People who have lost hand strength after a stroke or a spinal cord injury often keep some use of the arm but can't open or close the fingers. A rehabilitation clinic needs a powered hand orthosis, worn on the forearm and hand, that lets such a person hold a bottle or pick up small things at home. Each one is made for one wearer.

This one is for a right hand, 76 mm across the knuckles, on a forearm 180 mm round. The therapist prescribes a wrist held 20 degrees extended. A stiff hand can't be pushed through a closed tube. The wearer commands opening and closing with the other hand, must keep a grip when power is off, and must be able to get out without power. The therapist must be able to reduce how far the hand closes, from outside, with hand tools.

A portable controller exists. It gives 12 V through a keyed two-pin plug, and reads a 3.3 V control through a four-pole 3.5 mm jack.

| Target | Limit |
|---|---|
| Volume | 30 a year, each to its wearer |
| Grip on a 60 mm bottle | 22 N |
| Payload | 0.5 kg |
| Pinch at the thumb's tip | 15 N |
| Full opening or closing, empty | 4 s at most |
| Electrical power | 3 W |
| Fingers bent back past straight | 10 degrees at most |
| Worn mass, without controller | 250 g at most |
| Width across the knuckles | 120 mm at most |
| Height above the skin of the forearm | 50 mm at most |
| Surroundings | skin, sweat, occasional splashes |
| Cost to make, with any tooling spread over the year | 800 euros at most |

The designer's answer:

**1. What the hand asks of the drive**

Positions are in mm: z up the forearm from the cuff's edge, x toward the back of the hand, y toward the little finger.

- The bottle sets the torque. The fingers' enclosure ends about 78 mm from the knuckle axis, so 22 N there needs 22 × 0.078 = 1.7 N m.
- A 0.5 kg bottle weighs 4.9 N. Gripped from two sides at 22 N, it needs a friction coefficient of 4.9 / 44 = 0.11.
- The pinch comes with the hand nearly shut. The thumb's tip is 72 mm from the knuckle axis, so 15 N needs 1.1 N m.

**2. One push rod for four fingers**

Bottle and pinch both need the fingers to move together, so one rigid frame holds all four and turns about the knuckles. I weigh two other layouts:

- *One actuator per finger.* An actuator of this size weighs 39 g. Four take 156 g of the 250 g, before any structure.
- *A gear motor on the knuckle axis.* The plain hinge is already 109 mm wide over its screw heads. That leaves 11 mm for a motor and reducer giving 1.7 N m.

A linear actuator along the back of the forearm adds nothing to the width. I choose a bought 12 V, 3 W unit with 42 N, 13 mm/s, a 100:1 gearbox, lead screw and end switches. Developing a drive for 30 pieces a year would not suit the cost limit.

**3. The lever, squeezed between force and height**

- The bottle needs a rod arm of at least 22 × 78 / 42 = 41 mm.
- A 50 mm lever would carry the fork's edge to x = 18 + 50 + 5 = 73. The skin lies at x 22.5, so that is 50.5 mm high and over the limit.

The lever is 41.6 mm. Its effective arm is 41 mm with the hand open and 26 mm with it shut. That gives 42 × 41 / 78 = 22 N on the bottle and 42 × 26 / 72 = 15 N at the thumb.

The rear pivot is at x 46, z 45, and the knuckle axis at x 18, z 154. The actuator measures 98 mm eye to eye when closed, and 44 mm of stroke turns the fingers 69 degrees. A 50 mm stroke would turn them 84 degrees and drive them into the thumb rest, so the end switch is ordered at 44 mm.

**4. A rigid splint that opens like a door**

Splint sheet moulded on the arm would make a cheap shell, but hinge arms, rail and bores would all be extra pieces to align. A mould for one wearer would serve one piece. Sintered PA12 needs no tool and follows each wearer's scan, so splint, thumb wing and finger frame are printed in it. They are tumbled for the skin, and their pivots are reamed in a jig.

- The cuff is 66 mm across with a 2.5 mm wall. Inside 2 mm pads it leaves 57 mm, which is 179 mm round.
- The wall grows to 4 mm under the thumb notch, where the wing's hinge pulls.
- The thumb side is a separate wing on a 3 mm steel pin. It swings 140 degrees, so the arm is laid in from the side. The thumb rest grows from this wing.
- 22 N on the thumb at z 150 tries to lever the wing off. About the lower strap at z 16, the reaction at the wrist strap's level, z 48, is 22 × 134 / 32 = 92 N. If hinge and strap share it equally, each takes 46 N.

**5. Lifting the fingers as well as pressing them**

Opening matters as much as gripping. The frame is a hood over the fingers, open toward the palm. Under its roof a padded saddle bears on the first finger bones, and a strap that doesn't stretch passes beneath them, 20 mm from the pad.

The strap pulls 28 mm from the knuckle axis. At full torque it carries 42 × 41 / 28 = 62 N, or 31 N at each end. One end is sewn through the hood; the other closes on hook tape, so it can be let out.

A stretch-cloth sleeve closes the palm side beyond the bend. It is open at the end, for fingers of any length. A 2 mm rubber facing on it meets the object.

**6. Pivots that stay free when tightened**

- Each actuator eye runs on a 4 mm steel bush, 14 mm long. The forks are 13.2 and 13.5 mm wide, so the M3 screw clamps the bush and can't draw the fork shut.
- Each knuckle post is pressed into the frame and turns in a 5 mm thick splint arm. The worst load comes when the rod stalls against the opening stops described below: at most 42 + 91 = 133 N. Even all on one bore, that is 133 / (5.9 × 4.4) = 5.1 MPa.
- The post heads sit flush toward the skin.

**7. Setting the closing, and guarding the opening**

The rear bracket screws to a raised rail with five holes at 10 mm pitch. A tapped steel bar inside the rail lets it be moved from outside, once the rear pivot's screw and bush are out. Each lower hole takes an estimated 14 to 19 degrees off the closing.

In those holes the rod could pull the fingers too far back. A heel on each side of the frame therefore meets a block on the splint arm, 1 degree past open. They meet 16 to 22 mm below the axis; at 19 mm the rod's force becomes 42 × 41 / 19 = 91 N, shared by two.

**8. Command and wiring**

A spring-centred thumb-slide joystick sits low on the thumb side of the cuff, for the other hand. Its four wires go to a small board with the jack socket.

On that board, a chip resistor of 470 ohm at each end of the joystick's two parallel 5 kOhm tracks keeps a true command above 3.3 × 470 / 3440 = 0.45 V, and by symmetry below 2.85 V. The controller can treat anything else as a loose plug.

The motor lead leaves the actuator's rear end and is tied there. No wire crosses the knuckle hinge.

**Making**

- Splint, thumb wing, finger frame: sintered PA12, tumbled, reamed.
- Bracket and nut bar: laser-cut 304 stainless sheet; the bracket is folded, then drilled so that its ears line up.
- Hinge posts: turned 303 stainless, knurled and tapped. Hinge pin: sawn 303 rod, knurled at one end. Bushes: sawn 304 tube.
- Straps, hook patches, foam pads and rubber facing: cut from sheet or tape. Sleeve, seam tape and felt hand pad: shaped over lasts.
- Jack board: drilled and routed FR4.
- Bought: actuator, joystick, jack, resistors, plugs, screws, locknuts, washers, rivets, wire sleeve, cable tie, hot melt.

**Assembly**

1. Glue the nut bar into the rail; screw on bracket and joystick.
2. Stick the cuff pad and hook patches on the splint.
3. Rivet the cuff straps to the wing; add its pads and the thumb strap.
4. Mesh the hinge and press its pin in from the cuff's edge.
5. Sew on the hand strap, then cover its stitches with the felt pad.
6. Fit patch, strap, pad and sleeve to the finger frame.
7. Set the frame between the arms with its washers. Press the posts in from inside and close them with M4 screws and thread-locker.
8. Pin the actuator's two eyes, then tie, solder and plug in the leads.

For service, two M3 screws release the actuator.

**Check against the brief**

- Volume: met; no piece needs a moulding tool.
- Bottle grip: missed. The 22 N by calculation leaves nothing for pivot friction, so the lever must be lengthened within the 8 mm of height still free. The opening is about 69 mm to the bare thumb rest; a thumb about 18 mm thick on its 2 mm pad leaves 49 mm, too little for a 60 mm bottle. The rest needs a second, latched position about 20 mm further out: the missing 11 mm, and 9 mm for a thicker thumb, the finger strap and room to slip the bottle in. Grip and fit are then to be tested on the wearer.
- Payload: met by calculation only while the motor drives. The controller soon cuts it, so a longer hold is to be tested with the next point.
- Holding without power: to be tested. There is no brake. If gear friction holds 20 N at the rod, the grip is 10.5 N and needs a friction coefficient of 0.23. The screw's slope, 5 / (4 × π) = 0.4, is too steep to lock by itself; if the load turns the gears back, a brake must be added.
- Pinch: missed. On things from about 11 mm the calculated 15 N has no reserve for pivot friction either, which the longer lever must cover; thinner ones get less. The nylon's give uses up the last travel, and a pen gets an estimated 9 N. A card is held only if the wearer's thumb reaches past the rest. Thumb arm and finger frame must be stiffened, and the stroke lengthened to take up the give that is left, although empty fingers will then press on the thumb rest until the controller cuts the motor; with the longer lever, this has to be worked out against the 4 s.
- Time: 44 / 13 = 3.4 s at the actuator's unloaded speed. The longer lever and stroke add to it, and 4 s allow 13 × 4 = 52 mm at most; to be tested with fingers in the frame.
- Power: met, 12 × 0.25 = 3 W, with the controller's current limit at 0.25 A.
- Command and plugs: met; a joystick for the other hand, a keyed two-pin plug and a four-pole 3.5 mm jack.
- Bending back: about 1 degree in the top hole. In lower holes the rod stalls on the stops and the nylon gives; an estimated 8 degrees, to be tested.
- Mass: about 200 g estimated, without the changes called for here; to be weighed with them.
- Width: met, 109 mm. Height above the skin: met, 42 mm.
- Fit and wrist angle: met on paper, with 80 mm clear for 76, 179 mm round for 180, and a back sloping 5.5 in 15, or 20 degrees; to be tried on the wearer.
- Getting in, and out without power: straps and wing free the arm. Missed at the fingers: the sleeve is a closed tube, and with the frame shut the splint keeps the hand from drawing back out of it. The sleeve must open along its side, and the rod end needs a pin pulled by hand, so that the frame swings open. To be tried with a stiff hand and the frame shut.
- Adjustable closing: met; the four lower holes cut it from 69 degrees to between about 50 and 6.
- Sweat and splashes: nylon and 304 stainless suit sweat; the joystick's two screws are stainless too, as blackened steel may rust. The 303 posts and hinge pin can pit and give off nickel, with the post heads at the skin: they must be 316L. The aluminium rivets corrode against their stainless washers, and must be stainless. Splashes are to be tested, as the jack board is bare and the knuckle hinges have no seals. The board needs a splash-tight case, and the joystick a rubber boot.
- Cost: not costed. The bought actuator, tool-free prints and flat-cut soft parts serve it. Parts, labour, jigs and lasts must be priced against the 800 euros before release.

One weak spot remains: the rod end is unguarded, and its fork comes within 2 mm of the actuator's cap, on the side away from the hand. It can trap a finger of the other hand or a helper's, so a guard must cover that gap through the whole stroke, and stay within the 50 mm of height with the longer lever.

The model below has none of these changes yet. I won't release it until they are all in and the tests above are passed.

design.py (build123d, millimetres) builds the pieces and their assembly, and ends with product, the parts list, where each made piece names the folder of its shop programs. Its other words: bodies: what moves as one, the first standing still; joins: how the copies of a body hold; joints: a tree, each at 0 in the pose drawn; holds_by: the pair that keeps a setting, or hand, or load; stops: copies that meet at the end of a range; loops: pins that close a linkage; couples: gears, screws, belts and cables; followers: pushed along until they touch; cables: drawn only; order: each copy with the way it comes from, and how far; show: about six seconds of the product at work; in_place: wound, tied or threaded where it sits; yearly: how many are made in a year; spec: the ratings, loads, sizes and flows of such a product; drives: what moves each axis; tools: tool points with their payload; unit: two parts of one bought reducer or screw. Part 1 of 2:

FILE: design.py
"""Powered hand orthosis for a right hand, standing on its cuff.

Z runs up the forearm, +X is the back of the hand, -Y the thumb side.
Splint, actuator, rod and finger frame form one loop in the plane Y = 0, over the middle finger.
Each is sized to its wearer: this one takes a hand 76 across the knuckles and a forearm 180 round.
"""

import functools
import math

from build123d import *


# Linkage
REAR_X, REAR_Z = 46, 45  # rear pivot of the actuator
KNUCKLE_X, KNUCKLE_Z = 18, 154
CLOSED_LENGTH, ACTUATOR_LEAN = 98, 7  # eye to eye with the rod in; degrees
STROKE, ROD_FORCE, ROD_SPEED, GRIP, PINCH = 44, 42, 13, 22, 15  # mm, N, mm/s unloaded, N on a bottle, N on the thumb's tip
LEVER_X = REAR_X + CLOSED_LENGTH * math.sin(math.radians(ACTUATOR_LEAN)) - KNUCKLE_X  # rod end, from the knuckle axis
LEVER_Z = REAR_Z + CLOSED_LENGTH * math.cos(math.radians(ACTUATOR_LEAN)) - KNUCKLE_Z

# The hand's place
HAND_Y, KNUCKLE_ROOM = 8, 80  # middle of forearm, hand and finger frame; clear width on the knuckle axis
WRIST_EXTENSION = 20  # the back of the hand leans so far from the forearm, and the open fingers lie in line with it

# Pivots of the finger frame
LUG_T, ARM_T, ARM_R = 5, 5, 6.5
HINGE_WASHER_T, PIVOT_PLAY = 1.6, 0.3
POST_Y = KNUCKLE_ROOM / 2
FRAME_HALF = POST_Y + LUG_T
ARM_Y = FRAME_HALF + HINGE_WASHER_T + PIVOT_PLAY
HEEL, HEEL_T = [(-6, -2), (-1, -22), (3, -22), (6, -2)], 3  # x, z; on each lug, for the stop against bending back
STOP_BLOCK, STOP_PAST = [(-2.5, -16), (-6.5, -16), (-6.5, -35), (-1, -35), (-1, -22)], 1  # on each arm, down to its root; degrees past the rod's inner end

# Splint
WALL, SOFT_EDGE = 2.5, 0.6
CUFF_X, CUFF_R, CUFF_H = -6, 33, 60
SPLINT_ROWS = [  # from the top of the cuff: z, x0, x1, y0, y1, fullness
    (CUFF_H, CUFF_X - CUFF_R, CUFF_X + CUFF_R, HAND_Y - CUFF_R, HAND_Y + CUFF_R, 2),
    *[(z, -39, back, HAND_Y - half, HAND_Y + half, fullness) for z, back, half, fullness in ((75, 24, 33, 2), (90, 22.5, 35, 2), (105, 25.5, 39, 2.1), (120, 31, 42, 2.1), (135, 36.5, 44, 2.1))],
]
RIM_Z, RIM_SLOPE = 124, 3
SEAT_DEPTH = 12  # every flat seat runs down into the shell
THUMB_NOTCH = [(-20, 57), (-3, 61), (7, 68), (11, 80), (9, 90), (3, 97), (-11, 100)]  # x, z
NOTCH_DOUBLER, DOUBLER_ARC = [(CUFF_R - 2, 48), (CUFF_R - 2, 80), (CUFF_R - 4, 70), (CUFF_R - 4, 56)], 55  # radius, z; from the hinge round the cuff
LINING_T, LINING_ANGLE, LINING_ARC = 1.5, 315, 60  # above the cuff the wall swells inward between notch and rail, and runs out so far to each side
ULNAR_EDGE = [(-20, 62), (-15, 80), (-10, 102), (-8, 118), (-6, 125), (0, 129)]  # x, z
RAIL_X, RAIL_W, RAIL_FOOT_W, RAIL_DEPTH = 30, 16, 21, 14
RAIL_FIRST_HOLE, RAIL_PITCH, RAIL_HOLES, RAIL_HOLE_D = 7, 10, 5, 3.4
RAIL_KEY_H = 1.5  # two ribs along the row of holes keep the bracket square
RAIL_HOLLOW = (58, 102)  # z; open toward the wrist
NUT_BAR_X, NUT_BAR_W, NUT_BAR_T, NUT_BAR_THREAD = 26.5, 7, 2, 3  # let into the rail from inside
NUT_BAR_L = RAIL_HOLES * RAIL_PITCH
NUT_BAR_HOLES = [(k - (RAIL_HOLES - 1) / 2) * RAIL_PITCH for k in range(RAIL_HOLES)]
ARM_ROOT_X, ARM_ROOT_Z = 16.5, 120
ARM_LEAN = math.degrees(math.atan2(KNUCKLE_X - ARM_ROOT_X, KNUCKLE_Z - ARM_ROOT_Z))
GUSSET_W, GUSSET_H, GUSSET_L = 6, 10, 11  # inside each arm's root: across the hand, up the arm, along X
BUTTRESS_Z, BUTTRESS_X, BUTTRESS_HALF = 100, (5, 12), 32  # its foot on the shell

# Wing hinge
HINGE_ANGLE, HINGE_OFFSET = 252, CUFF_R + 4  # round the cuff, and from its centre
HINGE_KNUCKLES, HINGE_PITCH, HINGE_R, HINGE_GAP = 7, 8, 5, 0.5
HINGE_STOP_R, HINGE_STOP_ANGLE = 8, 85  # radial faces that meet with the wing fully open
HINGE_WEB = [(-6.5, 12), (-5.5, 2)]  # from that face back into its leaf: outward, along
HINGE_SPINE = [(1, -12), (-12, -22), (-10, -12), (-4, -3)]  # along the wing's knuckles, under the thumb arm
HINGE_PIN_D, HINGE_PIN_L = 3, 55
HINGE_KNURL_L, HINGE_TIGHT_D, HINGE_FREE_D = 6, 2.97, 3.1  # the pin's knurl bites in the splint's lowest knuckle
HINGE_TOP = HINGE_KNUCKLES * HINGE_PITCH
WING_OPEN = 140

# Thumb wing, about the cuff's centre
WING_R, WING_H, WING_SLOPE, WING_EDGE_ANGLE = CUFF_R + 1, 70, 12, 158
WING_STEP, WING_BEAD_ANGLE, WING_BEAD_R, WING_BEAD_H = 6, 243, 3.2, 12  # its edge above the hinge
BLEND_ANGLE, BLEND_H = 231, 8  # the bead runs out into the thumb arm
THUMB_ARM_ROWS = [  # z, x0, x1, y0, y1, fullness
    (24, -24.5, -18, -27, -20, 2.5),
    (45, -27, -17, -31, -19, 3),
    (70, -34, -20, -33, -16, 3),
    (90, -39, -25, -31, -16, 3),
    (110, -46, -34, -31, -18, 3),
    (122, -50, -37, -31, -18, 3),
]
THUMB_RIB_ROWS = [(57, -25, -22, -31, -28, 4), (75, -31, -25, -35, -29, 4), (100, -39, -32, -33, -27, 4), (123, -49, -37, -33, -26, 4)]
THUMB_Y, THUMB_W, THUMB_EDGE_R = -23, 15, 1.5  # thumb rest
THUMB_REST = [(-43, 110), (-37, 115), (-36, 130), (-34, 150), (-35, 166), (-39, 175), (-44, 177), (-48, 173), (-52, 150), (-48, 120)]  # x, z
THUMB_TIP = max(THUMB_REST, key=lambda at: at[1])
THUMB_SCOOP_R, THUMB_SCOOP_X, THUMB_SCOOP_Z = 12, -37, 110
THUMB_POCKET, THUMB_POCKET_W, THUMB_POCKET_L = (-43.5, -27, 149), 6, 40  # middle of its floor; lightens the rest

# Finger frame, about the middle of the knuckle axis
HOOD_X, HOOD_Z = 8, 40  # palm side at the bend over the middle finger joints
HOOD_DEPTH, HOOD_HALF, HOOD_SLOPE, HOOD_WALL = 33, 39, 28, 2.5
HOOD_L, HOOD_LEAN, TIP_LEAN = 55, 8, -12
CROWN_R, CORNER_SHARE, EDGE_R = 40, 0.3, 2  # shoulders and palm corners are rounded by that share of the depth
SQUASH = math.cos(math.radians(HOOD_LEAN - TIP_LEAN))  # the hood's depth square to its length, against that at the bend
TIP_ROWS = [  # from the bend: z, middle y, depth, half width, slope of the roof
    (0, 0, HOOD_DEPTH, HOOD_HALF, HOOD_SLOPE),
    (13, -1, 29, 36.5, 26),
    (26, -2.5, 23, 32, 23),
    (38, -4, 18, 27, 20),
]
TIP_L = TIP_ROWS[-1][0]
HOOD_SKIRT = 3  # its sides run on so far beyond the palm, and are trimmed to their edge
HOOD_WALLS = (HOOD_WALL, 2, 2, 2)  # at each row
FRAME_EDGE = [(11, 9), (6, 16), (13, 27)]  # palm-side edge of the hood, from its lower edge up to the bend: x, z
BAND_EDGE = [(13, 4), (19, 4), (33, 8), (50, 8)]  # lower edge of the hood: x, z
SIDE_ARM_LEAN, SIDE_ARM_FROM, SIDE_ARM_TO, SIDE_ARM_W, SIDE_ARM_T = 45, 6.5, 17, 14, 3.5  # it cranks in from the lug to the hood's side
SPINE_Y = -HAND_Y
WINDOW_FROM, WINDOW_H, WINDOW_Y, SPINE_W = -7, 13, 22, 4
SPINE_PLATE_W, SPINE_PLATE_H, SPINE_PLATE_T, SPINE_PLATE_TOP, SPINE_PLATE_PROUD = 13, 7, 3.5, 10, 0.5
FORK_R, FORK_W, FORK_SLOT_TOP, RIB_W = 5, 13.5, 6.5, 2.5
FORK_HEAD = [(FORK_R, FORK_SLOT_TOP), (FORK_R, 8), (1, 16), (-6, 16), (-7, 8), (-FORK_R, FORK_SLOT_TOP)]  # x from the rod end, z
RIB = [(-5, 8), (2, 8), (2, 16), (-1.5, 29), (-4, 29)]
FINGER_ROOM = 20  # between the finger strap and the pad
SADDLE_R, SADDLE_W, SADDLE_T = 120, 16, 2  # bridge under the roof that bears on the first finger bones
COVER_T, SEAM_TAPE_W = 1, 18
FACING_T, FACING_MARGIN = 2, 1

# Pins and posts
PIN_HOLE_D, LEAD_IN = 4.1, 0.3
BUSH_D, BUSH_BORE, BUSH_L = 4, 3.2, 14  # the actuator's eyes run on it, and an M3 screw clamps it
WASHER_T, STEEL_WASHER_T = 0.8, 0.5
POST_BORE_D, POST_TIGHT_D, POST_FREE_D, POST_HEAD_D, POST_HEAD_T = 6, 6.06, 5.9, 9, 1
POST_L = ARM_Y + ARM_T + PIVOT_PLAY - POST_Y
POST_THREAD = 4

# Actuator, about its rear eye: a long body of its family, ordered with end switch and stop at the stroke
EYE_D, EYE_R, REAR_EYE_W, ROD_EYE_W = 4.2, 4, 8, 6
CASE_X, CASE_Y, CASE_FROM, CASE_TO, COLLAR_X, COLLAR_TO, LID_T = 18, 15, 7, 35.5, 15, 42.5, 1.5
CASE_SCREWS = [(x, z) for x in (-6.9, 6.9) for z in (10, 33)]
TUBE, TUBE_WALL, TUBE_FROM, TUBE_TO, CAP_T, CAP_SCREW_Z = 12, 0.8, 36.5, 90, 1, 87.5
TUBE_BORE = TUBE - 2 * TUBE_WALL
ROD_D, ROD_BORE, ROD_TO, LEAD_BOSS_X, LEAD_BOSS_D, LEAD_D = 8, 5, 92.5, 7, 3.6, 1.1
MOTOR_D, MOTOR_FLATS, MOTOR_FROM, MOTOR_TO, GEARBOX_TO = 12, 10, 9.5, 21.5, 30.5
GEAR_CENTRES, WHEEL_R, PINION_R, GEAR_PLATE_T = 3.4, 2.55, 0.8, 0.8  # four stages, 100:1
BEARING_D, BEARING_BORE, BEARING_FROM, BEARING_W = 7, 3, 32.5, 3
SCREW_D, SCREW_LEAD, NUT_L, TIP_SHANK_L = 4, 5, 5, 5
SMALL_SCREW_D, CASE_SCREW_L, CAP_SCREW_L, TUBE_PEG_D = 1.6, 5, 1.8, 1.8
STRIP_T, STRIP_W = 0.5, 8.8  # end-switch strip
SWITCH_W, SWITCH_L, PLUNGER_D, PLUNGER_L, PLUNGER_TRAVEL = 1.6, 3.5, 0.9, 2, 0.6
SWITCH_X, SWITCH_Y = TUBE_BORE / 2 - STRIP_T - SWITCH_W / 2, (STRIP_W - SWITCH_W) / 2
NUT_OUT = TUBE_FROM + NUT_L + STROKE  # the nut's outer face at full stroke
FORK_GAP = ROD_EYE_W + 2 * (WASHER_T + PIVOT_PLAY)

# Actuator bracket, about its screw hole
BRACKET_T, BRACKET_BEND_R, BRACKET_H, BRACKET_EAR_R, BRACKET_SHOULDER, BRACKET_WAIST = 1.5, 1.5, 10, 4, 5, 10
BRACKET_Z = RAIL_FIRST_HOLE + (RAIL_HOLES - 1) * RAIL_PITCH
BRACKET_GAP = REAR_EYE_W + 2 * (WASHER_T + PIVOT_PLAY)
BRACKET_PIN = (REAR_Z - BRACKET_Z, REAR_X - RAIL_X)  # along the rail, and above it

# Joystick
STICK_ANGLE, STICK_R, STICK_Z = -62, CUFF_R + 2.5, 10
STICK_W, STICK_T, STICK_FLANGE, STICK_FLANGE_T, STICK_BEZEL_D, STICK_CAP_D = 17, 4, 5, 2, 16, 12
STICK_TRAVEL, STICK_STEM_D, STICK_PILOT_D = 2, 4, 1.7
STICK_SCREWS = [(x, (STICK_W + STICK_FLANGE) / 2) for x in (-6, 6)]

# Straps, patches and pads: width, thickness, and a run of straight lengths and bends (angle, inside radius, skew)
STRAP_T, HOOK_T, TIP_R = 2, 1, 3
STRAP_START, STRAP_WRAP, RIVET_ANGLE = HINGE_ANGLE - 180, 115, 178
STRAP_TAIL = [6, (-24, 2 * HINGE_OFFSET, 0), 3]  # it is pressed down last, and takes up a thicker arm
FOREARM_STRAP_Z, WRIST_STRAP_Z = 16, 48
RIVET_HOLE_D, RIVET_GRIP, RIVET_SEAT_D = 3.2, 4, 6
TO_RIVET = [*STRAP_TAIL, (STRAP_START - RIVET_ANGLE, WING_R, 0)]
FOREARM_STRAP = (25, STRAP_T, [*STRAP_TAIL, (-STRAP_WRAP, WING_R, 0), 8])
WRIST_STRAP = (25, STRAP_T, [*STRAP_TAIL, (-STRAP_WRAP, WING_R, 0), 5, (65, 3, -16), 7])
ROOT_L, STITCH_D, STITCHES = 14, 1.5, [(x, y) for x in (-3, 3) for y in (-6, 0, 6)]  # a strap's root is sewn through the nylon
HAND_STRAP_TAIL = [(84, 5, 9), 81]
HAND_STRAP = (22, STRAP_T, [ROOT_L, (20, 4, 0), 19, (-144, 3, -45), 59, (-21, 14, 36), 41, *HAND_STRAP_TAIL])
THUMB_STRAP = (23, STRAP_T, [21, (-150, 7, 23), 97])
THUMB_STRAP_X, THUMB_STRAP_Z, THUMB_STRAP_DROOP = -36, 165, 8
HOOK_PATCH_L, HOOK_PATCH_W = 20, 18
CUFF_PATCH_START, CUFF_PATCH = 20, (25, HOOK_T, [0, (-92, CUFF_R, 0), 0])
PAD_T, PAD_W, PAD_Z = 2, 50, 28
PAD_R = CUFF_R - WALL - PAD_T
CUFF_PAD_START, CUFF_PAD = -98, (PAD_W, PAD_T, [0, (-212, PAD_R, 0), 0])
WING_PAD_START, WING_PAD = 162, (PAD_W, PAD_T, [0, (-80, PAD_R, 0), 0])
THUMB_PAD_ARC, THUMB_PAD_Z, FINGER_PAD_ARC, FINGER_PAD_T = 56, 150, 28, 3
HAND_PAD_W, HAND_PAD_H, HAND_PAD_T, HAND_PAD_Z = 44, 22, 6, 111
THUMB_PAD = (30, PAD_T, [0, (-THUMB_PAD_ARC, THUMB_SCOOP_R - PAD_T, 0), 0])
FINGER_PAD = (SADDLE_W, FINGER_PAD_T, [0, (-FINGER_PAD_ARC, SADDLE_R - FINGER_PAD_T, 0), 0])

# Finger strap: from its root on the hood's little-finger side, under the fingers, to its patch on the thumb side
SLING_W, SLING_T, SLING_AT, SLING_DROP, SLING_R, SLING_LAP = 20, 1.5, -15, 17, 13, 18  # under the fingers
SLING_STITCH_AT, SLING_STITCH_L = -1, 14  # the root's holes run through roof and saddle, for a straight needle; the lowest row passes the saddle's edge
SLING_SKEW = WRIST_EXTENSION - HOOD_LEAN
SHOULDER_R = round(CORNER_SHARE * HOOD_DEPTH * SQUASH, 1)  # the hood's shoulder, square to its length
SHOULDER_BEND = round(90 - math.degrees(math.atan(SQUASH * math.tan(math.radians(HOOD_SLOPE)))), 1)
SLING_ROOT = [SLING_LAP, (-SHOULDER_BEND, SHOULDER_R, SLING_SKEW), SLING_DROP - SLING_R, (-90, SLING_R, 0)]
SLING_END = [(-90, SLING_R, 0), SLING_DROP - SLING_R, (-SHOULDER_BEND, SHOULDER_R + HOOK_T, -SLING_SKEW), SLING_LAP + 3]
FINGER_STRAP = (SLING_W, SLING_T, [*SLING_ROOT, 2 * (HOOD_HALF - SLING_R) + HOOK_T, *SLING_END])
FINGER_PATCH = (SLING_W, HOOK_T, [SLING_DROP - SLING_R, (-SHOULDER_BEND, SHOULDER_R, -SLING_SKEW), SLING_LAP])

# Jack board and leads
BOARD_W, BOARD_L, BOARD_T = 14, 20, 1.6
BOARD_TILT = 28
BOARD_Z = BOARD_L / 2 * math.sin(math.radians(BOARD_TILT)) + BOARD_T * math.cos(math.radians(BOARD_TILT))
JACK_AT, JACK_AXIS_H = (-0.3, 2.5), 2.5  # PJ-320D, four-pole 3.5 mm
JACK_MOUTH, JACK_FRONT, JACK_BACK, JACK_W, JACK_H = -8.2, -6.2, 5.6, 5.8, 5
WIRE_PADS = [((k - 1.5) * 2.54, -8) for k in range(4)]
WIRE_HOLE_D, JACK_PEG_D, JACK_PEGS = 1, 1.5, (-4.775, 2.225)
RESISTOR, RESISTORS = (3.2, 1.6, 0.6), [(-3, -4), (3, -4)]  # chips of size 1206, between the jack and the wires
PLUG_PIN_D, PLUG_PIN_L, PLUG_D, PLUG_L, PLUG_BOOT_L = 3.5, 13, 6, 12, 6
WIRE_D, SLEEVE_D, SLEEVE_L = 0.9, 3.2, 20
WIRE_WAY, RELIEF_R = (0, 0.8, 0.6), 1.8  # how the wires meet the board, and the bead that grips them there

PAST = 150  # how far a cut runs on beyond the piece
UP = (Align.CENTER, Align.CENTER, Align.MIN)
DOWN = (Align.CENTER, Align.CENTER, Align.MAX)


def side_plane(y):
    """Sketch plane at y, with x and z as its axes."""
    return Plane.XZ.offset(-y)


def tangent(angle, radius, z):
    """Place on a cylinder about Z: X runs anticlockwise, Y up, Z outward."""
    return Rot(0, 0, angle) * Plane.YZ.offset(radius).location * Pos(0, z)


def roof_peak(depth, slope):
    """Where the two slopes of the hood's roof would meet, above its rounded crown."""
    return depth + CROWN_R * (1 / math.cos(math.radians(slope)) - 1)


def across(side, y):
    """Place on a pivot's axis, y out on that side, with Z pointing outward."""
    return Rot(-90 * side, 0, 0) * Pos(0, 0, y)


# Where the links and seats lie
CUFF = Pos(CUFF_X, HAND_Y)
HINGE = Rot(0, 0, HINGE_ANGLE) * Pos(HINGE_OFFSET, 0)  # from the cuff's centre
KNUCKLE = Pos(KNUCKLE_X, HAND_Y, KNUCKLE_Z)
HOOD = Pos(HOOD_X, 0, HOOD_Z) * Rot(0, HOOD_LEAN, 0)  # from the knuckle axis
TIP = Pos(HOOD_X, 0, HOOD_Z) * Rot(0, TIP_LEAN, 0)
SHOULDER_X = SQUASH * (roof_peak(HOOD_DEPTH, HOOD_SLOPE) - HOOD_HALF * math.tan(math.radians(HOOD_SLOPE))) - SHOULDER_R * math.tan(math.radians(SHOULDER_BEND / 2))
SLING = HOOD * Pos(SHOULDER_X, 0, SLING_AT) * Rot(0, SLING_SKEW, 0) * Pos(-SLING_DROP, 0)  # middle of the strap under the fingers
SADDLE = SLING * Pos(FINGER_ROOM + FINGER_PAD_T - SADDLE_R, 0)  # axis of its curve
ACTUATOR = Pos(REAR_X, 0, REAR_Z) * Rot(0, ACTUATOR_LEAN, 0)
ROD_END = ACTUATOR * Pos(0, 0, CLOSED_LENGTH)
BRACKET = tangent(0, RAIL_X, BRACKET_Z)
NUT_BAR = tangent(0, NUT_BAR_X - NUT_BAR_T, BRACKET_Z - NUT_BAR_HOLES[-1])
STICK = CUFF * tangent(STICK_ANGLE, STICK_R, STICK_Z)
HAND_SEAT = Pos(32, 9, 0) * tangent(6, 0, 112)
TAB_SEAT = Pos(-2, -34, 0) * tangent(-93, 0, 111) * Rot(12, 0, 0)
BACK_SEAT = Pos(23, -26, 0) * tangent(-14, 0, 112) * Rot(12, 0, 0)
THUMB_SEAT = Pos(THUMB_STRAP_X, THUMB_Y - THUMB_W / 2, THUMB_STRAP_Z) * Rot(90, 0, 180 + THUMB_STRAP_DROOP)  # from the cuff's centre
BOARD = Pos(68, 7, BOARD_Z) * Rot(0, 0, 156) * Rot(180 - BOARD_TILT, 0, 0)
JACK = BOARD * Pos(*JACK_AT, BOARD_T)
PLUG = JACK * Pos(JACK_MOUTH, 0, JACK_AXIS_H) * Rot(0, -90, 0)
SLEEVE = Plane((43, -31, 4), z_dir=(10, 17, 0), x_dir=(0, 0, 1)).location
FAR_PLUG = Plane((142, 72, PLUG_D / 2), z_dir=(0, -1, 0)).location
MOTOR_PLUG = Plane((88, 112, 2), z_dir=(1, 3, 0), x_dir=(3, -1, 0)).location


def oval(z, x0, x1, y0, y1, fullness, inset=0, lining=0):
    """A limb's section at height z. Fullness 2 is an ellipse, 4 nearly a rectangle."""
    points = []
    for angle in range(180, 540, 15):
        c, s = math.cos(math.radians(angle)), math.sin(math.radians(angle))
        reach = (abs(c) ** fullness + abs(s) ** fullness) ** (-1 / fullness)
        wall = inset + lining * math.cos(math.pi / 2 * min(abs(angle - LINING_ANGLE) / LINING_ARC, 1)) ** 2
        points.append(((x0 + x1) / 2 + ((x1 - x0) / 2 - wall) * reach * c, (y0 + y1) / 2 + ((y1 - y0) / 2 - wall) * reach * s, z))
    return Face(Wire([Edge.make_spline(points, periodic=True, parameters=list(range(25)))]))


@functools.cache
def limb(inset=0):
    """Forearm and hand, as the splint wraps them: the straight cuff, and the flare above it. Inset, it is the room inside, less the lining."""
    sections = [oval(*row, inset=inset, lining=LINING_T if inset and row[0] > CUFF_H else 0) for row in SPLINT_ROWS]
    with BuildPart() as solid:
        loft(sections)
        extrude(sections[0], amount=CUFF_H, dir=(0, 0, -1))
    return solid.part


def bore(d, length):
    """A hole along Z from 0, with a lead-in at both mouths."""
    r = d / 2
    with BuildPart() as hole:
        with BuildSketch(Plane.XZ):
            Polygon((0, 0), (r + LEAD_IN, 0), (r, LEAD_IN), (r, length - LEAD_IN), (r + LEAD_IN, length), (0, length), align=None)
        revolve(axis=Axis.Z)
    return hole.part


def stop_face(angle):
    """Two points on a radius of the wing's hinge."""
    return [(r * math.cos(math.radians(angle)), r * math.sin(math.radians(angle))) for r in (HINGE_PIN_D, HINGE_STOP_R)]


def hinge_leaf(side, own):
    """One leaf's knuckles about the cuff's centre, and the room that the other leaf's knuckles need."""
    with BuildPart() as knuckles:
        for k in own:
            low = k * HINGE_PITCH + (HINGE_GAP / 2 if k else 0)
            high = (k + 1) * HINGE_PITCH - (HINGE_GAP / 2 if k < HINGE_KNUCKLES - 1 else 0)
            with Locations(Pos(0, 0, low) * HINGE):
                barrel = Cylinder(HINGE_R, high - low, align=UP, mode=Mode.PRIVATE)
            add(barrel.chamfer(SOFT_EDGE, None, barrel.edges().filter_by(GeomType.CIRCLE)))
            with BuildSketch(Pos(0, 0, low) * HINGE):
                with BuildLine():
                    Polyline([(x, side * y) for x, y in (*stop_face(HINGE_STOP_ANGLE), *HINGE_WEB)], close=True)
                make_face()
            extrude(amount=high - low, dir=(0, 0, 1))
    with BuildPart() as room:
        with Locations(*[HINGE * Pos(0, 0, (k + 0.5) * HINGE_PITCH) for k in range(HINGE_KNUCKLES) if k not in own]):
            Cylinder(HINGE_R + HINGE_GAP, HINGE_PITCH + HINGE_GAP)
    return knuckles.part, room.part




@functools.cache
def make_splint():
    knuckles, knuckle_room = hinge_leaf(1, range(0, HINGE_KNUCKLES, 2))
    post_bore = bore(POST_BORE_D, ARM_T)
    pin_bore = bore(HINGE_TIGHT_D, HINGE_TOP)
    outside, inside = limb(), limb(WALL)
    with BuildPart() as rail:
        with BuildSketch():
            Polygon((RAIL_X, -RAIL_W / 2), (RAIL_X, RAIL_W / 2), (RAIL_X - RAIL_DEPTH, RAIL_FOOT_W / 2), (RAIL_X - RAIL_DEPTH, -RAIL_FOOT_W / 2), align=None)
        extrude(amount=RIM_Z)
        with BuildSketch():
            with Locations((RAIL_X, 0)):
                Rectangle(RAIL_KEY_H, RAIL_W, align=(Align.MIN, Align.CENTER))
                RectangleRounded(RAIL_W, BRACKET_GAP + 2 * (BRACKET_T + PIVOT_PLAY), BRACKET_T + BRACKET_BEND_R, align=(Align.MIN, Align.CENTER), mode=Mode.SUBTRACT)
        extrude(amount=BRACKET_Z + BRACKET_H / 2)
    with BuildPart() as arm:
        with BuildSketch(Plane.XZ):
            with BuildLine():
                head = CenterArc((KNUCKLE_X, KNUCKLE_Z), ARM_R, -ARM_LEAN, 180)
                Polyline(head @ 1, (ARM_ROOT_X - ARM_R, ARM_ROOT_Z), (ARM_ROOT_X + ARM_R, ARM_ROOT_Z), head @ 0)
            make_face()
        extrude(amount=ARM_T / 2, both=True)
        chamfer(arm.edges().filter_by(Axis.Y, reverse=True).filter_by_position(Axis.Z, ARM_ROOT_Z + 1, 2 * KNUCKLE_Z), LEAD_IN)
    with BuildPart() as splint:
        add(outside)
        add(rail.part)
        # Flat seats for the joystick, and for the hand strap's root and its two patches
        with Locations(STICK * Pos(0, STICK_FLANGE / 2)):
            Box(STICK_W + 2, STICK_W + STICK_FLANGE + 2, SEAT_DEPTH, align=DOWN)
        with Locations(HAND_SEAT):
            Box(ROOT_L, HAND_STRAP[0], SEAT_DEPTH, align=DOWN)
        with Locations(TAB_SEAT, BACK_SEAT):
            Box(HOOK_PATCH_L + 1, HOOK_PATCH_W + 1, SEAT_DEPTH, align=DOWN)
        split(bisect_by=Plane(Pos(0, 0, RIM_Z) * Rot(RIM_SLOPE, 0, 0)), keep=Keep.BOTTOM)
        for side in (-1, 1):
            # Hinge arm, with the block that stops the fingers from being bent back
            with Locations((0, HAND_Y + side * (ARM_Y + ARM_T / 2))):
                add(arm.part)
            with BuildSketch(Plane(KNUCKLE * Rot(0, STOP_PAST, 0) * side_plane(side * ARM_Y).location)):
                Polygon(*STOP_BLOCK, align=None)
            extrude(amount=ARM_Y - FRAME_HALF + HEEL_T, dir=(0, -side, 0))
            # Its buttress, from the arm's root down into the shell
            with BuildSketch(Plane.XY.offset(ARM_ROOT_Z)):
                with Locations((ARM_ROOT_X, HAND_Y + side * (ARM_Y + ARM_T) / 2)):
                    Rectangle(2 * ARM_R, ARM_Y + ARM_T)
            with BuildSketch(Plane.XY.offset(BUTTRESS_Z)):
                with Locations((sum(BUTTRESS_X) / 2, HAND_Y + side * BUTTRESS_HALF / 2)):
                    Rectangle(BUTTRESS_X[1] - BUTTRESS_X[0], BUTTRESS_HALF)
            loft()
            # Gusset in the corner between the two
            with BuildSketch(Pos(ARM_ROOT_X, HAND_Y + side * ARM_Y, ARM_ROOT_Z) * Plane.YZ.location):
                Polygon(*[(0, 0), (0, GUSSET_H), (-side * GUSSET_W, 0)][::side], align=None)
            extrude(amount=GUSSET_L / 2, both=True)
        add(inside, mode=Mode.SUBTRACT)
        # Thicker wall under the thumb's notch, where the wing's hinge pulls
        with BuildSketch(CUFF * Rot(0, 0, HINGE_ANGLE) * Plane.XZ.location):
            Polygon(*NOTCH_DOUBLER, align=None)
        revolve(axis=Axis.Z.located(CUFF), revolution_arc=DOUBLER_ARC)
        # Open palm side, with the notch for the ball of the thumb
        for side, edge in ((-1, THUMB_NOTCH), (1, ULNAR_EDGE)):
            with BuildSketch(side_plane(HAND_Y)):
                with BuildLine():
                    Spline(edge)
                    Polyline(edge[-1], (edge[-1][0], PAST), (-PAST, PAST), (-PAST, -PAST), (edge[0][0], -PAST), edge[0])
                make_face()
            extrude(amount=PAST, dir=(0, side, 0), mode=Mode.SUBTRACT)
        # Fixed leaf of the wing hinge
        with Locations(CUFF * HINGE):
            Box(4 * HINGE_R, 4 * HINGE_R, PAST, align=(Align.CENTER, Align.MAX, Align.CENTER), mode=Mode.SUBTRACT)
        with Locations(CUFF):
            add(knuckle_room, mode=Mode.SUBTRACT)
            add(knuckles)
        with Locations(CUFF * HINGE):
            add(pin_bore, mode=Mode.SUBTRACT)
        with Locations(*[KNUCKLE * across(side, ARM_Y) for side in (-1, 1)]):
            add(post_bore, mode=Mode.SUBTRACT)
        # Row of holes over the nut bar's groove; the rail is hollow above them
        with Locations(*[NUT_BAR * Pos(0, y) for y in NUT_BAR_HOLES]):
            Cylinder(RAIL_HOLE_D / 2, RAIL_DEPTH, align=UP, mode=Mode.SUBTRACT)
        with Locations(NUT_BAR * Pos(0, 0, NUT_BAR_T)):
            Box(NUT_BAR_W + 2 * PIVOT_PLAY, NUT_BAR_L + 2 * PIVOT_PLAY, RAIL_DEPTH, align=DOWN, mode=Mode.SUBTRACT)
        with BuildSketch(tangent(0, RAIL_X - WALL, sum(RAIL_HOLLOW) / 2)):
            RectangleRounded(RAIL_W - 2 * WALL, RAIL_HOLLOW[1] - RAIL_HOLLOW[0], WALL)
        extrude(amount=-RAIL_DEPTH, mode=Mode.SUBTRACT)
        with Locations(*[HAND_SEAT * Pos(*at) for at in STITCHES]):
            Cylinder(STITCH_D / 2, RAIL_DEPTH, align=DOWN, mode=Mode.SUBTRACT)
        with Locations(*[STICK * Pos(*at) for at in STICK_SCREWS]):
            Cylinder(STICK_PILOT_D / 2, SEAT_DEPTH, align=DOWN, mode=Mode.SUBTRACT)
    return splint.part


RIVETS = [tangent(RIVET_ANGLE, WING_R + STRAP_T, z) for z in (FOREARM_STRAP_Z, WRIST_STRAP_Z)]


@functools.cache
def make_thumb_wing():
    knuckles, knuckle_room = hinge_leaf(-1, range(1, HINGE_KNUCKLES, 2))
    with BuildPart() as rest:
        with BuildSketch(side_plane(THUMB_Y)):
            with BuildLine():
                Spline(THUMB_REST)
                Line(THUMB_REST[-1], THUMB_REST[0])
            make_face()
        extrude(amount=THUMB_W / 2, both=True)
        fillet(rest.edges().filter_by(GeomType.BSPLINE), THUMB_EDGE_R)
    with BuildPart() as wing:
        # Door of the cuff, stepped down over the hinge
        with BuildSketch(Rot(0, 0, WING_EDGE_ANGLE) * Plane.XZ.location):
            with Locations((CUFF_R - WALL, 0)):
                Rectangle(WING_R - CUFF_R + WALL, PAST, align=(Align.MIN, Align.MIN))
        revolve(axis=Axis.Z, revolution_arc=HINGE_ANGLE - WING_EDGE_ANGLE)
        split(bisect_by=Plane(Pos(0, 0, WING_H) * Rot(-WING_SLOPE, 0, 0)), keep=Keep.BOTTOM)
        fillet(wing.edges().filter_by(GeomType.LINE).filter_by(Axis.Z, reverse=True).sort_by(Axis.Y)[-2:], TIP_R)
        with Locations(HINGE * Pos(0, 0, HINGE_TOP)):
            Box(4 * HINGE_R, 2 * WING_STEP, WING_H, align=UP, mode=Mode.SUBTRACT)
        with Locations(Rot(0, 0, WING_BEAD_ANGLE) * Pos(CUFF_R, 0, HINGE_TOP)):
            Cylinder(WING_BEAD_R, WING_BEAD_H, align=UP)
        for angle, rise in ((WING_BEAD_ANGLE - 1, -2), (BLEND_ANGLE, BLEND_H)):
            with BuildSketch(Rot(0, 0, angle) * Pos(CUFF_R, 0, HINGE_TOP + WING_BEAD_H + rise)):
                Circle(WING_BEAD_R - SOFT_EDGE)
        loft()
        # Thumb arm, its rib, and the hollowed rest
        loft([oval(*row) for row in THUMB_ARM_ROWS])
        loft([oval(*row) for row in THUMB_RIB_ROWS])
        add(rest.part)
        # Spine along the knuckles
        with BuildSketch(HINGE):
            Polygon(*HINGE_SPINE[::-1], *stop_face(HINGE_STOP_ANGLE - WING_OPEN)[::-1], align=None)
        extrude(amount=HINGE_TOP, dir=(0, 0, 1))
        with Locations((THUMB_SCOOP_X + THUMB_SCOOP_R, THUMB_Y, THUMB_SCOOP_Z)):
            Cylinder(THUMB_SCOOP_R, WING_H, align=UP, mode=Mode.SUBTRACT)
        Cylinder(CUFF_R - WALL, THUMB_SCOOP_Z, align=UP, mode=Mode.SUBTRACT)
        with BuildSketch(Pos(*THUMB_POCKET) * Plane.XZ.location):
            SlotOverall(THUMB_POCKET_L, THUMB_POCKET_W, rotation=90)
        extrude(amount=THUMB_W, dir=(0, 1, 0), mode=Mode.SUBTRACT)
        # Moving leaf of the hinge
        add(knuckle_room, mode=Mode.SUBTRACT)
        add(knuckles)
        with Locations(HINGE):
            Cylinder(HINGE_FREE_D / 2, HINGE_TOP, align=UP, mode=Mode.SUBTRACT)
        # Strap rivets, their heads sunk on the skin side
        with Locations(*[place * Pos(0, 0, STEEL_WASHER_T - RIVET_GRIP) for place in RIVETS]):
            Cylinder(RIVET_HOLE_D / 2, 2 * RIVET_GRIP, mode=Mode.SUBTRACT)
            Cylinder(RIVET_SEAT_D / 2, WALL, align=DOWN, mode=Mode.SUBTRACT)
    return wing.part


def arch(z, y, depth, half, slope, inset=0, past=0):
    """Section round the fingers: flat toward the palm, a roof with a rounded crown over them. With past, its sides run on so far beyond the palm."""
    peak, side = roof_peak(depth, slope) - inset / math.cos(math.radians(slope)), half - inset
    palm, eaves = -past if past else inset, peak - side * math.tan(math.radians(slope))
    with BuildSketch() as section:
        Polygon((palm, -side), (eaves, -side), (peak, 0), (eaves, side), (palm, side), align=None)
        fillet(section.vertices().filter_by_position(Axis.X, eaves - 1 if past else palm - 1, eaves + 1), CORNER_SHARE * depth - inset)
        fillet(section.vertices().sort_by(Axis.X)[-1], CROWN_R - inset)
    return Pos(0, y, z) * section.face()


@functools.cache
def hood_tip(grow=0):
    """The solid round the fingers beyond the bend, grown by a thickness of cloth."""
    sections = [arch(*row, inset=-grow) for row in TIP_ROWS]
    with BuildPart() as tip:
        loft(sections)
    return tip.part


def saddle(room):
    """A bridge across the hood, in line with the back of the hand, with a web under the spine and a ledge below the windows."""
    with BuildPart() as bridge:
        with BuildSketch(SADDLE):
            Circle(SADDLE_R + SADDLE_T)
            with Locations((SADDLE_R, SPINE_Y)):
                Rectangle(HOOD_DEPTH, RIB_W, align=(Align.MIN, Align.CENTER))
        extrude(amount=SADDLE_W / 2, both=True)
        with Locations(SADDLE * Pos(SADDLE_R, 0, SADDLE_W / 2)):
            Box(2 * HOOD_DEPTH, 2 * FRAME_HALF, SADDLE_T, align=DOWN)
        with Locations(SADDLE):
            Cylinder(SADDLE_R, 2 * SADDLE_W, mode=Mode.SUBTRACT)
        add(room, mode=Mode.INTERSECT)
    return bridge.part


def fork():
    """Fork for the rod end, with the head and the rib that carry it into the hood's spine."""
    pin_bore = bore(PIN_HOLE_D, FORK_W)
    with BuildPart() as cheeks:
        with BuildSketch(Plane.XZ):
            with BuildLine():
                eye = CenterArc((0, LEVER_Z), FORK_R, 180, 180)
                Polyline(eye @ 1, (FORK_R, FORK_SLOT_TOP), (-FORK_R, FORK_SLOT_TOP), eye @ 0)
            make_face()
        extrude(amount=FORK_W / 2, both=True)
        Box(4 * FORK_R, FORK_GAP, HOOD_L, mode=Mode.SUBTRACT)
        chamfer(cheeks.edges().filter_by(GeomType.CIRCLE), LEAD_IN)
        for outline, width in ((FORK_HEAD, FORK_W), (RIB, RIB_W)):
            with BuildSketch(Plane.XZ):
                Polygon(*outline, align=None)
            extrude(amount=width / 2, both=True)
        with Locations(Pos(0, 0, LEVER_Z) * across(1, -FORK_W / 2)):
            add(pin_bore, mode=Mode.SUBTRACT)
    return cheeks.part


@functools.cache
def make_finger_frame():
    down = Vector(0, 0, -1).rotate(Axis.Y, HOOD_LEAN)
    walls = [TIP * (arch(*row, past=HOOD_SKIRT) - arch(*row, inset=wall, past=2 * HOOD_SKIRT)).face() for row, wall in zip(TIP_ROWS, HOOD_WALLS)]
    edge = [(TIP * Pos(CORNER_SHARE * depth + SOFT_EDGE, 0, z)).position for z, _, depth, *_ in TIP_ROWS]
    with BuildPart() as half_wall:
        extrude(TIP * arch(*TIP_ROWS[0], inset=HOOD_WALL / 2, past=HOOD_SKIRT), amount=HOOD_L, dir=down)
    bridge = saddle(half_wall.part)
    post_bore, rod_fork = bore(POST_BORE_D, LUG_T - POST_HEAD_T), fork()
    crown, side_arm = HOOD_DEPTH * SQUASH, Rot(0, SIDE_ARM_LEAN, 0)
    with BuildPart() as frame:
        # Hood over the four fingers, open toward the palm and at the fingertips
        loft(walls)
        extrude(walls[0], amount=HOOD_L, dir=down)
        with BuildSketch(Plane.XZ):
            Polygon(*FRAME_EDGE[::-1], *BAND_EDGE, (BAND_EDGE[-1][0], PAST), (edge[-1].X, PAST), *[(at.X, at.Z) for at in edge[::-1]], align=None)
        extrude(amount=FRAME_HALF, both=True, mode=Mode.INTERSECT)
        # Two windows over the finger joints, and the plate on the spine between them
        with BuildSketch(HOOD * Pos(0, SPINE_Y) * tangent(0, crown / 2, 0)):
            with Locations(*[(side * (WINDOW_Y + SPINE_W / 2) / 2, WINDOW_FROM + WINDOW_H / 2) for side in (-1, 1)]):
                RectangleRounded(WINDOW_Y - SPINE_W / 2, WINDOW_H, EDGE_R)
        extrude(amount=crown, mode=Mode.SUBTRACT)
        with Locations(HOOD * Pos(crown + SPINE_PLATE_PROUD, SPINE_Y, SPINE_PLATE_TOP)):
            Box(SPINE_PLATE_T, SPINE_PLATE_W, SPINE_PLATE_H, align=(Align.MAX, Align.CENTER, Align.MAX))
        add(bridge)
        with Locations(*[SLING_ROOT_AT * Pos(SLING_LAP / 2 + x, SLING_STITCH_AT + y, SLING_T) for x, y in STITCHES]):
            Cylinder(STITCH_D / 2, SLING_STITCH_L, align=DOWN, mode=Mode.SUBTRACT)
        for side in (-1, 1):
            # Lug, its edge rounded toward the skin, and the heel that meets the splint's stop
            with BuildSketch(side_arm * side_plane(side * (POST_Y + LUG_T / 2)).location, mode=Mode.PRIVATE) as outline:
                Circle(ARM_R)
                Rectangle(2 * ARM_R, SIDE_ARM_FROM, align=(Align.CENTER, Align.MIN))
            lug = extrude(outline.sketch, amount=LUG_T / 2, both=True, mode=Mode.PRIVATE)
            add(lug.fillet(THUMB_EDGE_R, lug.edges().filter_by(GeomType.CIRCLE).sort_by(Axis((0, 0, 0), (0, side, 0)))[:1]))
            with BuildSketch(side_plane(side * FRAME_HALF)):
                Polygon(*HEEL, align=None)
            extrude(amount=HEEL_T, dir=(0, -side, 0))
            # Side arm
            with BuildSketch(side_arm * Pos(0, side * (POST_Y + LUG_T / 2), SIDE_ARM_FROM)):
                Rectangle(2 * ARM_R, LUG_T)
            with BuildSketch(side_arm * Pos(0, side * (HOOD_HALF - SIDE_ARM_T / 2), SIDE_ARM_TO)):
                Rectangle(SIDE_ARM_W, SIDE_ARM_T)
            loft()
            with Locations(across(side, POST_Y)):
                Cylinder(POST_HEAD_D / 2 + PIVOT_PLAY, POST_HEAD_T, align=UP, mode=Mode.SUBTRACT)
            with Locations(across(side, POST_Y + POST_HEAD_T)):
                add(post_bore, mode=Mode.SUBTRACT)
        with Locations((LEVER_X, SPINE_Y, 0)):
            add(rod_fork)
    return frame.part




def make_finger_cover():
    """A sleeve of stretch cloth: it closes the hood on the palm side. Its end is open, for fingers of any length"""
    outside, inside = hood_tip(COVER_T), hood_tip()
    with BuildPart() as cover:
        add(outside)
        add(inside, mode=Mode.SUBTRACT)
    return cover.part


def make_seam_tape():
    """Cloth tape over the sleeve's seam, along the spine."""
    outside, inside = hood_tip(2 * COVER_T), hood_tip(COVER_T)
    with BuildPart() as tape:
        add(outside)
        add(inside, mode=Mode.SUBTRACT)
        with Locations((0, SPINE_Y)):
            Box(PAST, SEAM_TAPE_W, PAST, align=(Align.MIN, Align.CENTER, Align.CENTER), mode=Mode.INTERSECT)
    return tape.part


def make_grip_facing():
    """Sheet rubber on the sleeve's palm side, where it meets the thumb and what is held"""
    flats = [(min(max(z, FACING_MARGIN), TIP_L - FACING_MARGIN), y, round(half - CORNER_SHARE * depth)) for z, y, depth, half, _ in (TIP_ROWS[0], TIP_ROWS[-1])]
    with BuildPart() as facing:
        with BuildSketch() as outline:
            Polygon(*[(z, y - half) for z, y, half in flats], *[(z, y + half) for z, y, half in flats[::-1]], align=None)
            fillet(outline.vertices(), TIP_R)
        extrude(amount=FACING_T)
    return facing.part


def bend_length(thick, angle, radius, skew):
    """What a bend takes of a band's centre line."""
    return math.radians(abs(angle)) * (radius + thick / 2) / math.cos(math.radians(skew))


def step_end(thick, step, share=1):
    """Where one step of a band's run leads, from its own start. X runs along the band, Z through it."""
    if not isinstance(step, tuple):
        return Pos(step * share, 0, 0)
    angle, radius, skew = step
    axis = Rot(0, 0, -skew) * Pos(0, 0, radius + thick if angle > 0 else -radius)
    drift = bend_length(thick, *step) * math.sin(math.radians(skew))
    return axis * Pos(0, drift * share, 0) * Rot(0, -angle * share, 0) * axis.inverse()


def band_end(thick, run):
    return functools.reduce(lambda at, step: at * step_end(thick, step), run, Location())


def band(width, thick, run, tip=0):
    """A strip of even width that follows its run, with the corners of its ends rounded by tip."""
    skews = [0, *[step[2] if isinstance(step, tuple) else 0 for step in run], 0]
    slant = [math.tan(math.radians(skew)) * width / 2 for skew in skews]
    with BuildPart() as strip:
        for k, step in enumerate(run):
            at = band_end(thick, run[:k])
            if isinstance(step, tuple):
                a, y = slant[k + 1], width / 2
                section = Face(Wire.make_polygon([(-a, -y, 0), (a, y, 0), (a, y, thick), (-a, -y, thick)]))
                if step[2]:
                    loft([at * step_end(thick, step, i / 12) * section for i in range(13)])
                else:
                    axis = Axis((0, 0, step[1] + thick), (0, -1, 0)) if step[0] > 0 else Axis((0, 0, -step[1]), (0, 1, 0))
                    revolve(at * section, axis.located(at), abs(step[0]))
            elif step:
                a, b, y = slant[k], slant[k + 2], width / 2
                with BuildSketch(at) as flat:
                    Polygon((-a, -y), (step - b, -y), (step + b, y), (a, y), align=None)
                    if tip and k in (0, len(run) - 1):
                        fillet(flat.vertices().group_by(Axis.X)[-1 if k else 0], tip)
                extrude(amount=thick)
    return strip.part


def cuff_strap(spec):
    """Loop tape, riveted to the wing; its tail closes on a hook patch of the splint."""
    tape = band(*spec, tip=TIP_R)
    with BuildPart() as strap:
        add(tape)
        with Locations(band_end(STRAP_T, TO_RIVET)):
            Cylinder(RIVET_HOLE_D / 2, 4 * STRAP_T, mode=Mode.SUBTRACT)
    return strap.part


def make_forearm_strap():
    return cuff_strap(FOREARM_STRAP)


def make_wrist_strap():
    return cuff_strap(WRIST_STRAP)


def make_hand_strap():
    """Undone; in wear it passes round the palm and closes on two patches, on the thumb-side tab and on the back of the splint."""
    return band(*HAND_STRAP, tip=TIP_R)


def make_thumb_strap():
    """Undone; in wear its tail goes round the thumb and hooks onto its own back."""
    return band(*THUMB_STRAP, tip=TIP_R)


def make_finger_strap():
    """Loop tape that doesn't stretch: it lifts the fingers as the rod draws in. Let out on its patch, it opens them less far."""
    return band(*FINGER_STRAP, tip=TIP_R)


def make_finger_patch():
    return band(*FINGER_PATCH)


def make_cuff_patch():
    return band(*CUFF_PATCH)


def make_hook_patch():
    with BuildPart() as patch:
        with BuildSketch():
            RectangleRounded(HOOK_PATCH_L, HOOK_PATCH_W, 2)
        extrude(amount=HOOK_T)
    return patch.part


def make_cuff_pad():
    return band(*CUFF_PAD)


def make_wing_pad():
    return band(*WING_PAD)


def hand_form(inset, margin=0):
    """The room inside the splint, under the pad on the back of the hand."""
    room = limb(inset)
    with BuildPart() as form:
        add(room)
        with Locations((0, HAND_Y, HAND_PAD_Z)):
            Box(PAST, HAND_PAD_W + 2 * margin, HAND_PAD_H + 2 * margin, align=(Align.MIN, Align.CENTER, Align.CENTER), mode=Mode.INTERSECT)
    return form.part


def make_hand_pad():
    """The splint bears here on the back of the hand while the rod pulls the fingers open."""
    outside, inside = hand_form(WALL), hand_form(WALL + HAND_PAD_T, margin=1)
    with BuildPart() as pad:
        add(outside)
        add(inside, mode=Mode.SUBTRACT)
    return pad.part


def make_thumb_pad():
    return band(*THUMB_PAD)


def make_finger_pad():
    return band(*FINGER_PAD)


# Metal pieces and the board


def bracket_ear():
    """Outline of one ear above its bend: x along the rail, y up from it."""
    root, (x, y) = BRACKET_T + BRACKET_BEND_R, BRACKET_PIN
    with BuildSketch() as ear:
        Polygon((-BRACKET_H / 2, root), (BRACKET_H / 2, root), (BRACKET_H / 2, BRACKET_SHOULDER), (x + BRACKET_EAR_R, BRACKET_WAIST), (x + BRACKET_EAR_R, y), (x - BRACKET_EAR_R, y), align=None)
        with Locations(BRACKET_PIN):
            Circle(BRACKET_EAR_R)
        fillet(ear.vertices().filter_by_position(Axis.Y, BRACKET_SHOULDER, BRACKET_WAIST), 3)
    return ear.sketch


def make_actuator_bracket():
    root, ear = BRACKET_T + BRACKET_BEND_R, bracket_ear()
    with BuildPart() as bracket:
        with BuildSketch(Plane.XZ) as channel:
            RectangleRounded(BRACKET_GAP + 2 * BRACKET_T, 4 * root, root, align=(Align.CENTER, Align.MIN))
            with Locations((0, BRACKET_T)):
                RectangleRounded(BRACKET_GAP, 4 * root, BRACKET_BEND_R, align=(Align.CENTER, Align.MIN), mode=Mode.SUBTRACT)
            Rectangle(2 * BRACKET_GAP, 2 * root, mode=Mode.INTERSECT)
        extrude(amount=BRACKET_H / 2, both=True)
        with BuildSketch(*[Plane.YZ.offset(side * (BRACKET_GAP + BRACKET_T) / 2) for side in (-1, 1)]):
            add(ear)
        extrude(amount=BRACKET_T / 2, both=True)
        Cylinder(RAIL_HOLE_D / 2, 2 * root, mode=Mode.SUBTRACT)
        with Locations(Pos(0, *BRACKET_PIN) * Rot(0, 90, 0)):
            Cylinder(PIN_HOLE_D / 2, 2 * BRACKET_GAP, mode=Mode.SUBTRACT)
    return bracket.part


def make_nut_bar():
    """Tapped for every hole of the rail, so that the bracket is moved from outside"""
    with BuildPart() as bar:
        with BuildSketch():
            RectangleRounded(NUT_BAR_W, NUT_BAR_L, 1)
            with Locations(*[(0, y) for y in NUT_BAR_HOLES]):
                Circle(NUT_BAR_THREAD / 2, mode=Mode.SUBTRACT)
        extrude(amount=NUT_BAR_T)
    return bar.part


POST_OUTLINE = [  # radius, z: flat head, knurled press seat for the lug, journal for the arm
    (POST_HEAD_D / 2 - LEAD_IN, 0), (POST_HEAD_D / 2, LEAD_IN), (POST_HEAD_D / 2, POST_HEAD_T),
    (POST_TIGHT_D / 2, POST_HEAD_T), (POST_TIGHT_D / 2, LUG_T - LEAD_IN), (POST_FREE_D / 2, LUG_T),
    (POST_FREE_D / 2, POST_L - LEAD_IN), (POST_FREE_D / 2 - LEAD_IN, POST_L),
]


def make_hinge_post():
    with BuildPart() as post:
        with BuildSketch(Plane.XZ):
            Polygon((POST_THREAD / 2, 0), *POST_OUTLINE, (POST_THREAD / 2, POST_L), align=None)
        revolve(axis=Axis.Z)
    return post.part


def make_hinge_pin():
    """Knurled at its lower end."""
    with BuildPart() as pin:
        Cylinder(HINGE_PIN_D / 2, HINGE_PIN_L, align=UP)
        chamfer(pin.edges().filter_by(GeomType.CIRCLE), LEAD_IN)
    return pin.part


def make_pivot_bush():
    """Longer than both forks, so that its screw can't draw them shut."""
    with BuildPart() as bush:
        Cylinder(BUSH_D / 2, BUSH_L)
        Cylinder(BUSH_BORE / 2, BUSH_L, mode=Mode.SUBTRACT)
    return bush.part


def make_jack_board():
    with BuildPart() as board:
        with BuildSketch():
            Rectangle(BOARD_W, BOARD_L)
            with Locations(*WIRE_PADS):
                Circle(WIRE_HOLE_D / 2, mode=Mode.SUBTRACT)
            with Locations(*[(JACK_AT[0] + x, JACK_AT[1]) for x in JACK_PEGS]):
                Circle(JACK_PEG_D / 2, mode=Mode.SUBTRACT)
        extrude(amount=BOARD_T)
    return board.part


# The bought actuator, about its rear eye


def actuator_block():
    with BuildPart() as block:
        with Locations((0, 0, CASE_FROM)):
            Box(CASE_X, CASE_Y, CASE_TO - CASE_FROM, align=UP)
            Box(COLLAR_X, CASE_Y, COLLAR_TO - CASE_FROM, align=UP)
        chamfer(block.edges().filter_by(Axis.Y).filter_by_position(Axis.Z, CASE_FROM, CASE_TO).filter_by(lambda e: abs(e.center().X) > COLLAR_X / 2 + 0.1), 1)
    return block.part


CASE_SCREW_SEATS = [Pos(x, 0, z) * across(-1, CASE_Y / 2) for x, z in CASE_SCREWS]
CAP_SCREW_SEAT = Pos(0, 0, CAP_SCREW_Z) * across(-1, TUBE / 2)

SWITCH_SEATS = [Pos(SWITCH_X, SWITCH_Y, TUBE_FROM), Pos(SWITCH_X, SWITCH_Y, NUT_OUT) * Rot(180, 0, 0)]  # each faces the nut along its Z
TUBE_PEG = Pos(0, 0, (TUBE_FROM + COLLAR_TO) / 2) * across(1, TUBE / 2)


def switch_strip():
    """The board in the tube, with the body of a switch at each end of the nut's way."""
    with BuildPart() as strip:
        with Locations((TUBE_BORE / 2, 0, TUBE_FROM - SWITCH_L)):
            Box(STRIP_T, STRIP_W, NUT_OUT - TUBE_FROM + 2 * SWITCH_L, align=(Align.MAX, Align.CENTER, Align.MIN))
        with Locations(*SWITCH_SEATS):
            Box(SWITCH_W, SWITCH_W, SWITCH_L, align=DOWN)
    return strip.part


def make_actuator_case():
    block, strip = actuator_block(), switch_strip()
    with BuildPart() as case:
        add(block)
        split(bisect_by=side_plane(LID_T - CASE_Y / 2), keep=Keep.BOTTOM)
        # Rear eye and the sleeve that the lead leaves by
        with BuildSketch(Plane.XZ):
            Circle(EYE_R)
            Rectangle(2 * EYE_R, CASE_FROM, align=(Align.CENTER, Align.MIN))
            Circle(EYE_D / 2, mode=Mode.SUBTRACT)
        extrude(amount=REAR_EYE_W / 2, both=True)
        with Locations((LEAD_BOSS_X, 0)):
            Cylinder(LEAD_BOSS_D / 2, CASE_FROM + 1, align=UP)
            Cylinder(LEAD_D + 0.1, MOTOR_FROM + 4, align=UP, mode=Mode.SUBTRACT)
        # Bays for the gear motor, the bearing, the tube and the switch strip
        with Locations((0, 0, MOTOR_FROM - 1)):
            Box(MOTOR_FLATS, MOTOR_D, GEARBOX_TO - MOTOR_FROM + 1, align=UP, mode=Mode.SUBTRACT)
            Cylinder(BEARING_D / 2 - 0.7, TUBE_FROM, align=UP, mode=Mode.SUBTRACT)
        with Locations((0, 0, BEARING_FROM)):
            Cylinder(BEARING_D / 2, BEARING_W, align=UP, mode=Mode.SUBTRACT)
        with Locations((0, 0, TUBE_FROM)):
            Box(TUBE, TUBE, TUBE, align=UP, mode=Mode.SUBTRACT)
        with Locations((TUBE_BORE / 2 + STRIP_T / 2, 0, MOTOR_FROM - 1)):
            Box(4 * STRIP_T, STRIP_W / 2 + 0.4, TUBE_FROM, align=UP, mode=Mode.SUBTRACT)
        add(strip, mode=Mode.SUBTRACT)
        with Locations(TUBE_PEG):
            Cylinder(TUBE_PEG_D / 2, TUBE_WALL, align=DOWN)
        with Locations(*CASE_SCREW_SEATS):
            Cylinder(SMALL_SCREW_D / 2, CASE_SCREW_L + 1.5, align=DOWN, mode=Mode.SUBTRACT)
    return case.part


def make_actuator_lid():
    block = actuator_block()
    with BuildPart() as lid:
        add(block)
        split(bisect_by=side_plane(LID_T - CASE_Y / 2), keep=Keep.TOP)
        with Locations(*CASE_SCREW_SEATS):
            Cylinder(SMALL_SCREW_D / 2 + 0.1, LID_T, align=DOWN, mode=Mode.SUBTRACT)
    return lid.part


def small_screw(head_d, length):
    with BuildPart() as screw:
        Cylinder(head_d / 2, 0.5, align=UP)
        fillet(screw.edges().sort_by(Axis.Z)[-1], 0.3)
        Cylinder(SMALL_SCREW_D / 2, length, align=DOWN)
        with Locations((0, 0, 0.2)):
            Box(1.4, 0.3, 1, align=UP, mode=Mode.SUBTRACT)
            Box(0.3, 1.4, 1, align=UP, mode=Mode.SUBTRACT)
    return screw.part


def make_actuator_motor():
    with BuildPart() as motor:
        with BuildSketch(Plane.XY.offset(MOTOR_FROM)):
            Circle(MOTOR_D / 2)
            Rectangle(MOTOR_FLATS, MOTOR_D, mode=Mode.INTERSECT)
        extrude(amount=MOTOR_TO - MOTOR_FROM)
        with Locations((0, 0, MOTOR_FROM - 1)):
            Cylinder(2, 1, align=UP)
        with Locations((0, 0, MOTOR_TO)):
            Cylinder(PINION_R, 2, align=UP)
    return motor.part


def make_actuator_gearbox():
    """Three brass plates on two pillars, and three clusters of wheel and pinion, at their pitch circles."""
    bay = (GEARBOX_TO - MOTOR_TO - GEAR_PLATE_T) / 2
    with BuildPart() as gearbox:
        with Locations(*[(0, 0, MOTOR_TO + k * bay) for k in range(3)]):
            Box(MOTOR_FLATS, MOTOR_D, GEAR_PLATE_T, align=UP)
        with Locations((0, 0, MOTOR_TO), (0, 0, GEARBOX_TO - GEAR_PLATE_T)):
            Cylinder(BEARING_BORE / 2 + 0.05, GEAR_PLATE_T, align=UP, mode=Mode.SUBTRACT)
        with Locations((3.8, -4.8, MOTOR_TO), (-3.8, 4.8, MOTOR_TO)):
            Cylinder(0.9, GEARBOX_TO - MOTOR_TO, align=UP)
        for y, rise, length in ((GEAR_CENTRES, 1.1, 3.2), (0, 2.7, 3.4), (-GEAR_CENTRES, 5.2, 3.2)):
            with Locations((0, y, MOTOR_TO + rise)):
                Cylinder(WHEEL_R, GEAR_PLATE_T, align=UP)
                Cylinder(PINION_R, length, align=UP)
    return gearbox.part


def make_actuator_screw():
    """Lead screw with its journal and the gearbox's last wheel."""
    with BuildPart() as screw:
        with Locations((0, 0, GEARBOX_TO - 2)):
            Cylinder(WHEEL_R, 1, align=UP)
            Cylinder(BEARING_BORE / 2, TUBE_FROM - GEARBOX_TO + 2, align=UP)
        with Locations((0, 0, BEARING_FROM)):
            Cylinder(SCREW_D / 2, 1.5, align=DOWN)
        with Locations((0, 0, BEARING_FROM + BEARING_W)):
            Cylinder(SCREW_D / 2, NUT_OUT - BEARING_FROM - BEARING_W, align=UP)
    return screw.part


def make_actuator_nut():
    """Square in the tube, so that it can't turn; its end faces press the plungers of the end switches."""
    with BuildPart() as nut:
        with BuildSketch(Plane.XY.offset(TUBE_FROM)):
            with Locations((-STRIP_T / 2, 0)):
                RectangleRounded(TUBE_BORE - STRIP_T - 0.2, TUBE_BORE - 0.2, 0.8)
            Circle(SCREW_D / 2 + 0.05, mode=Mode.SUBTRACT)
        extrude(amount=NUT_L)
    return nut.part
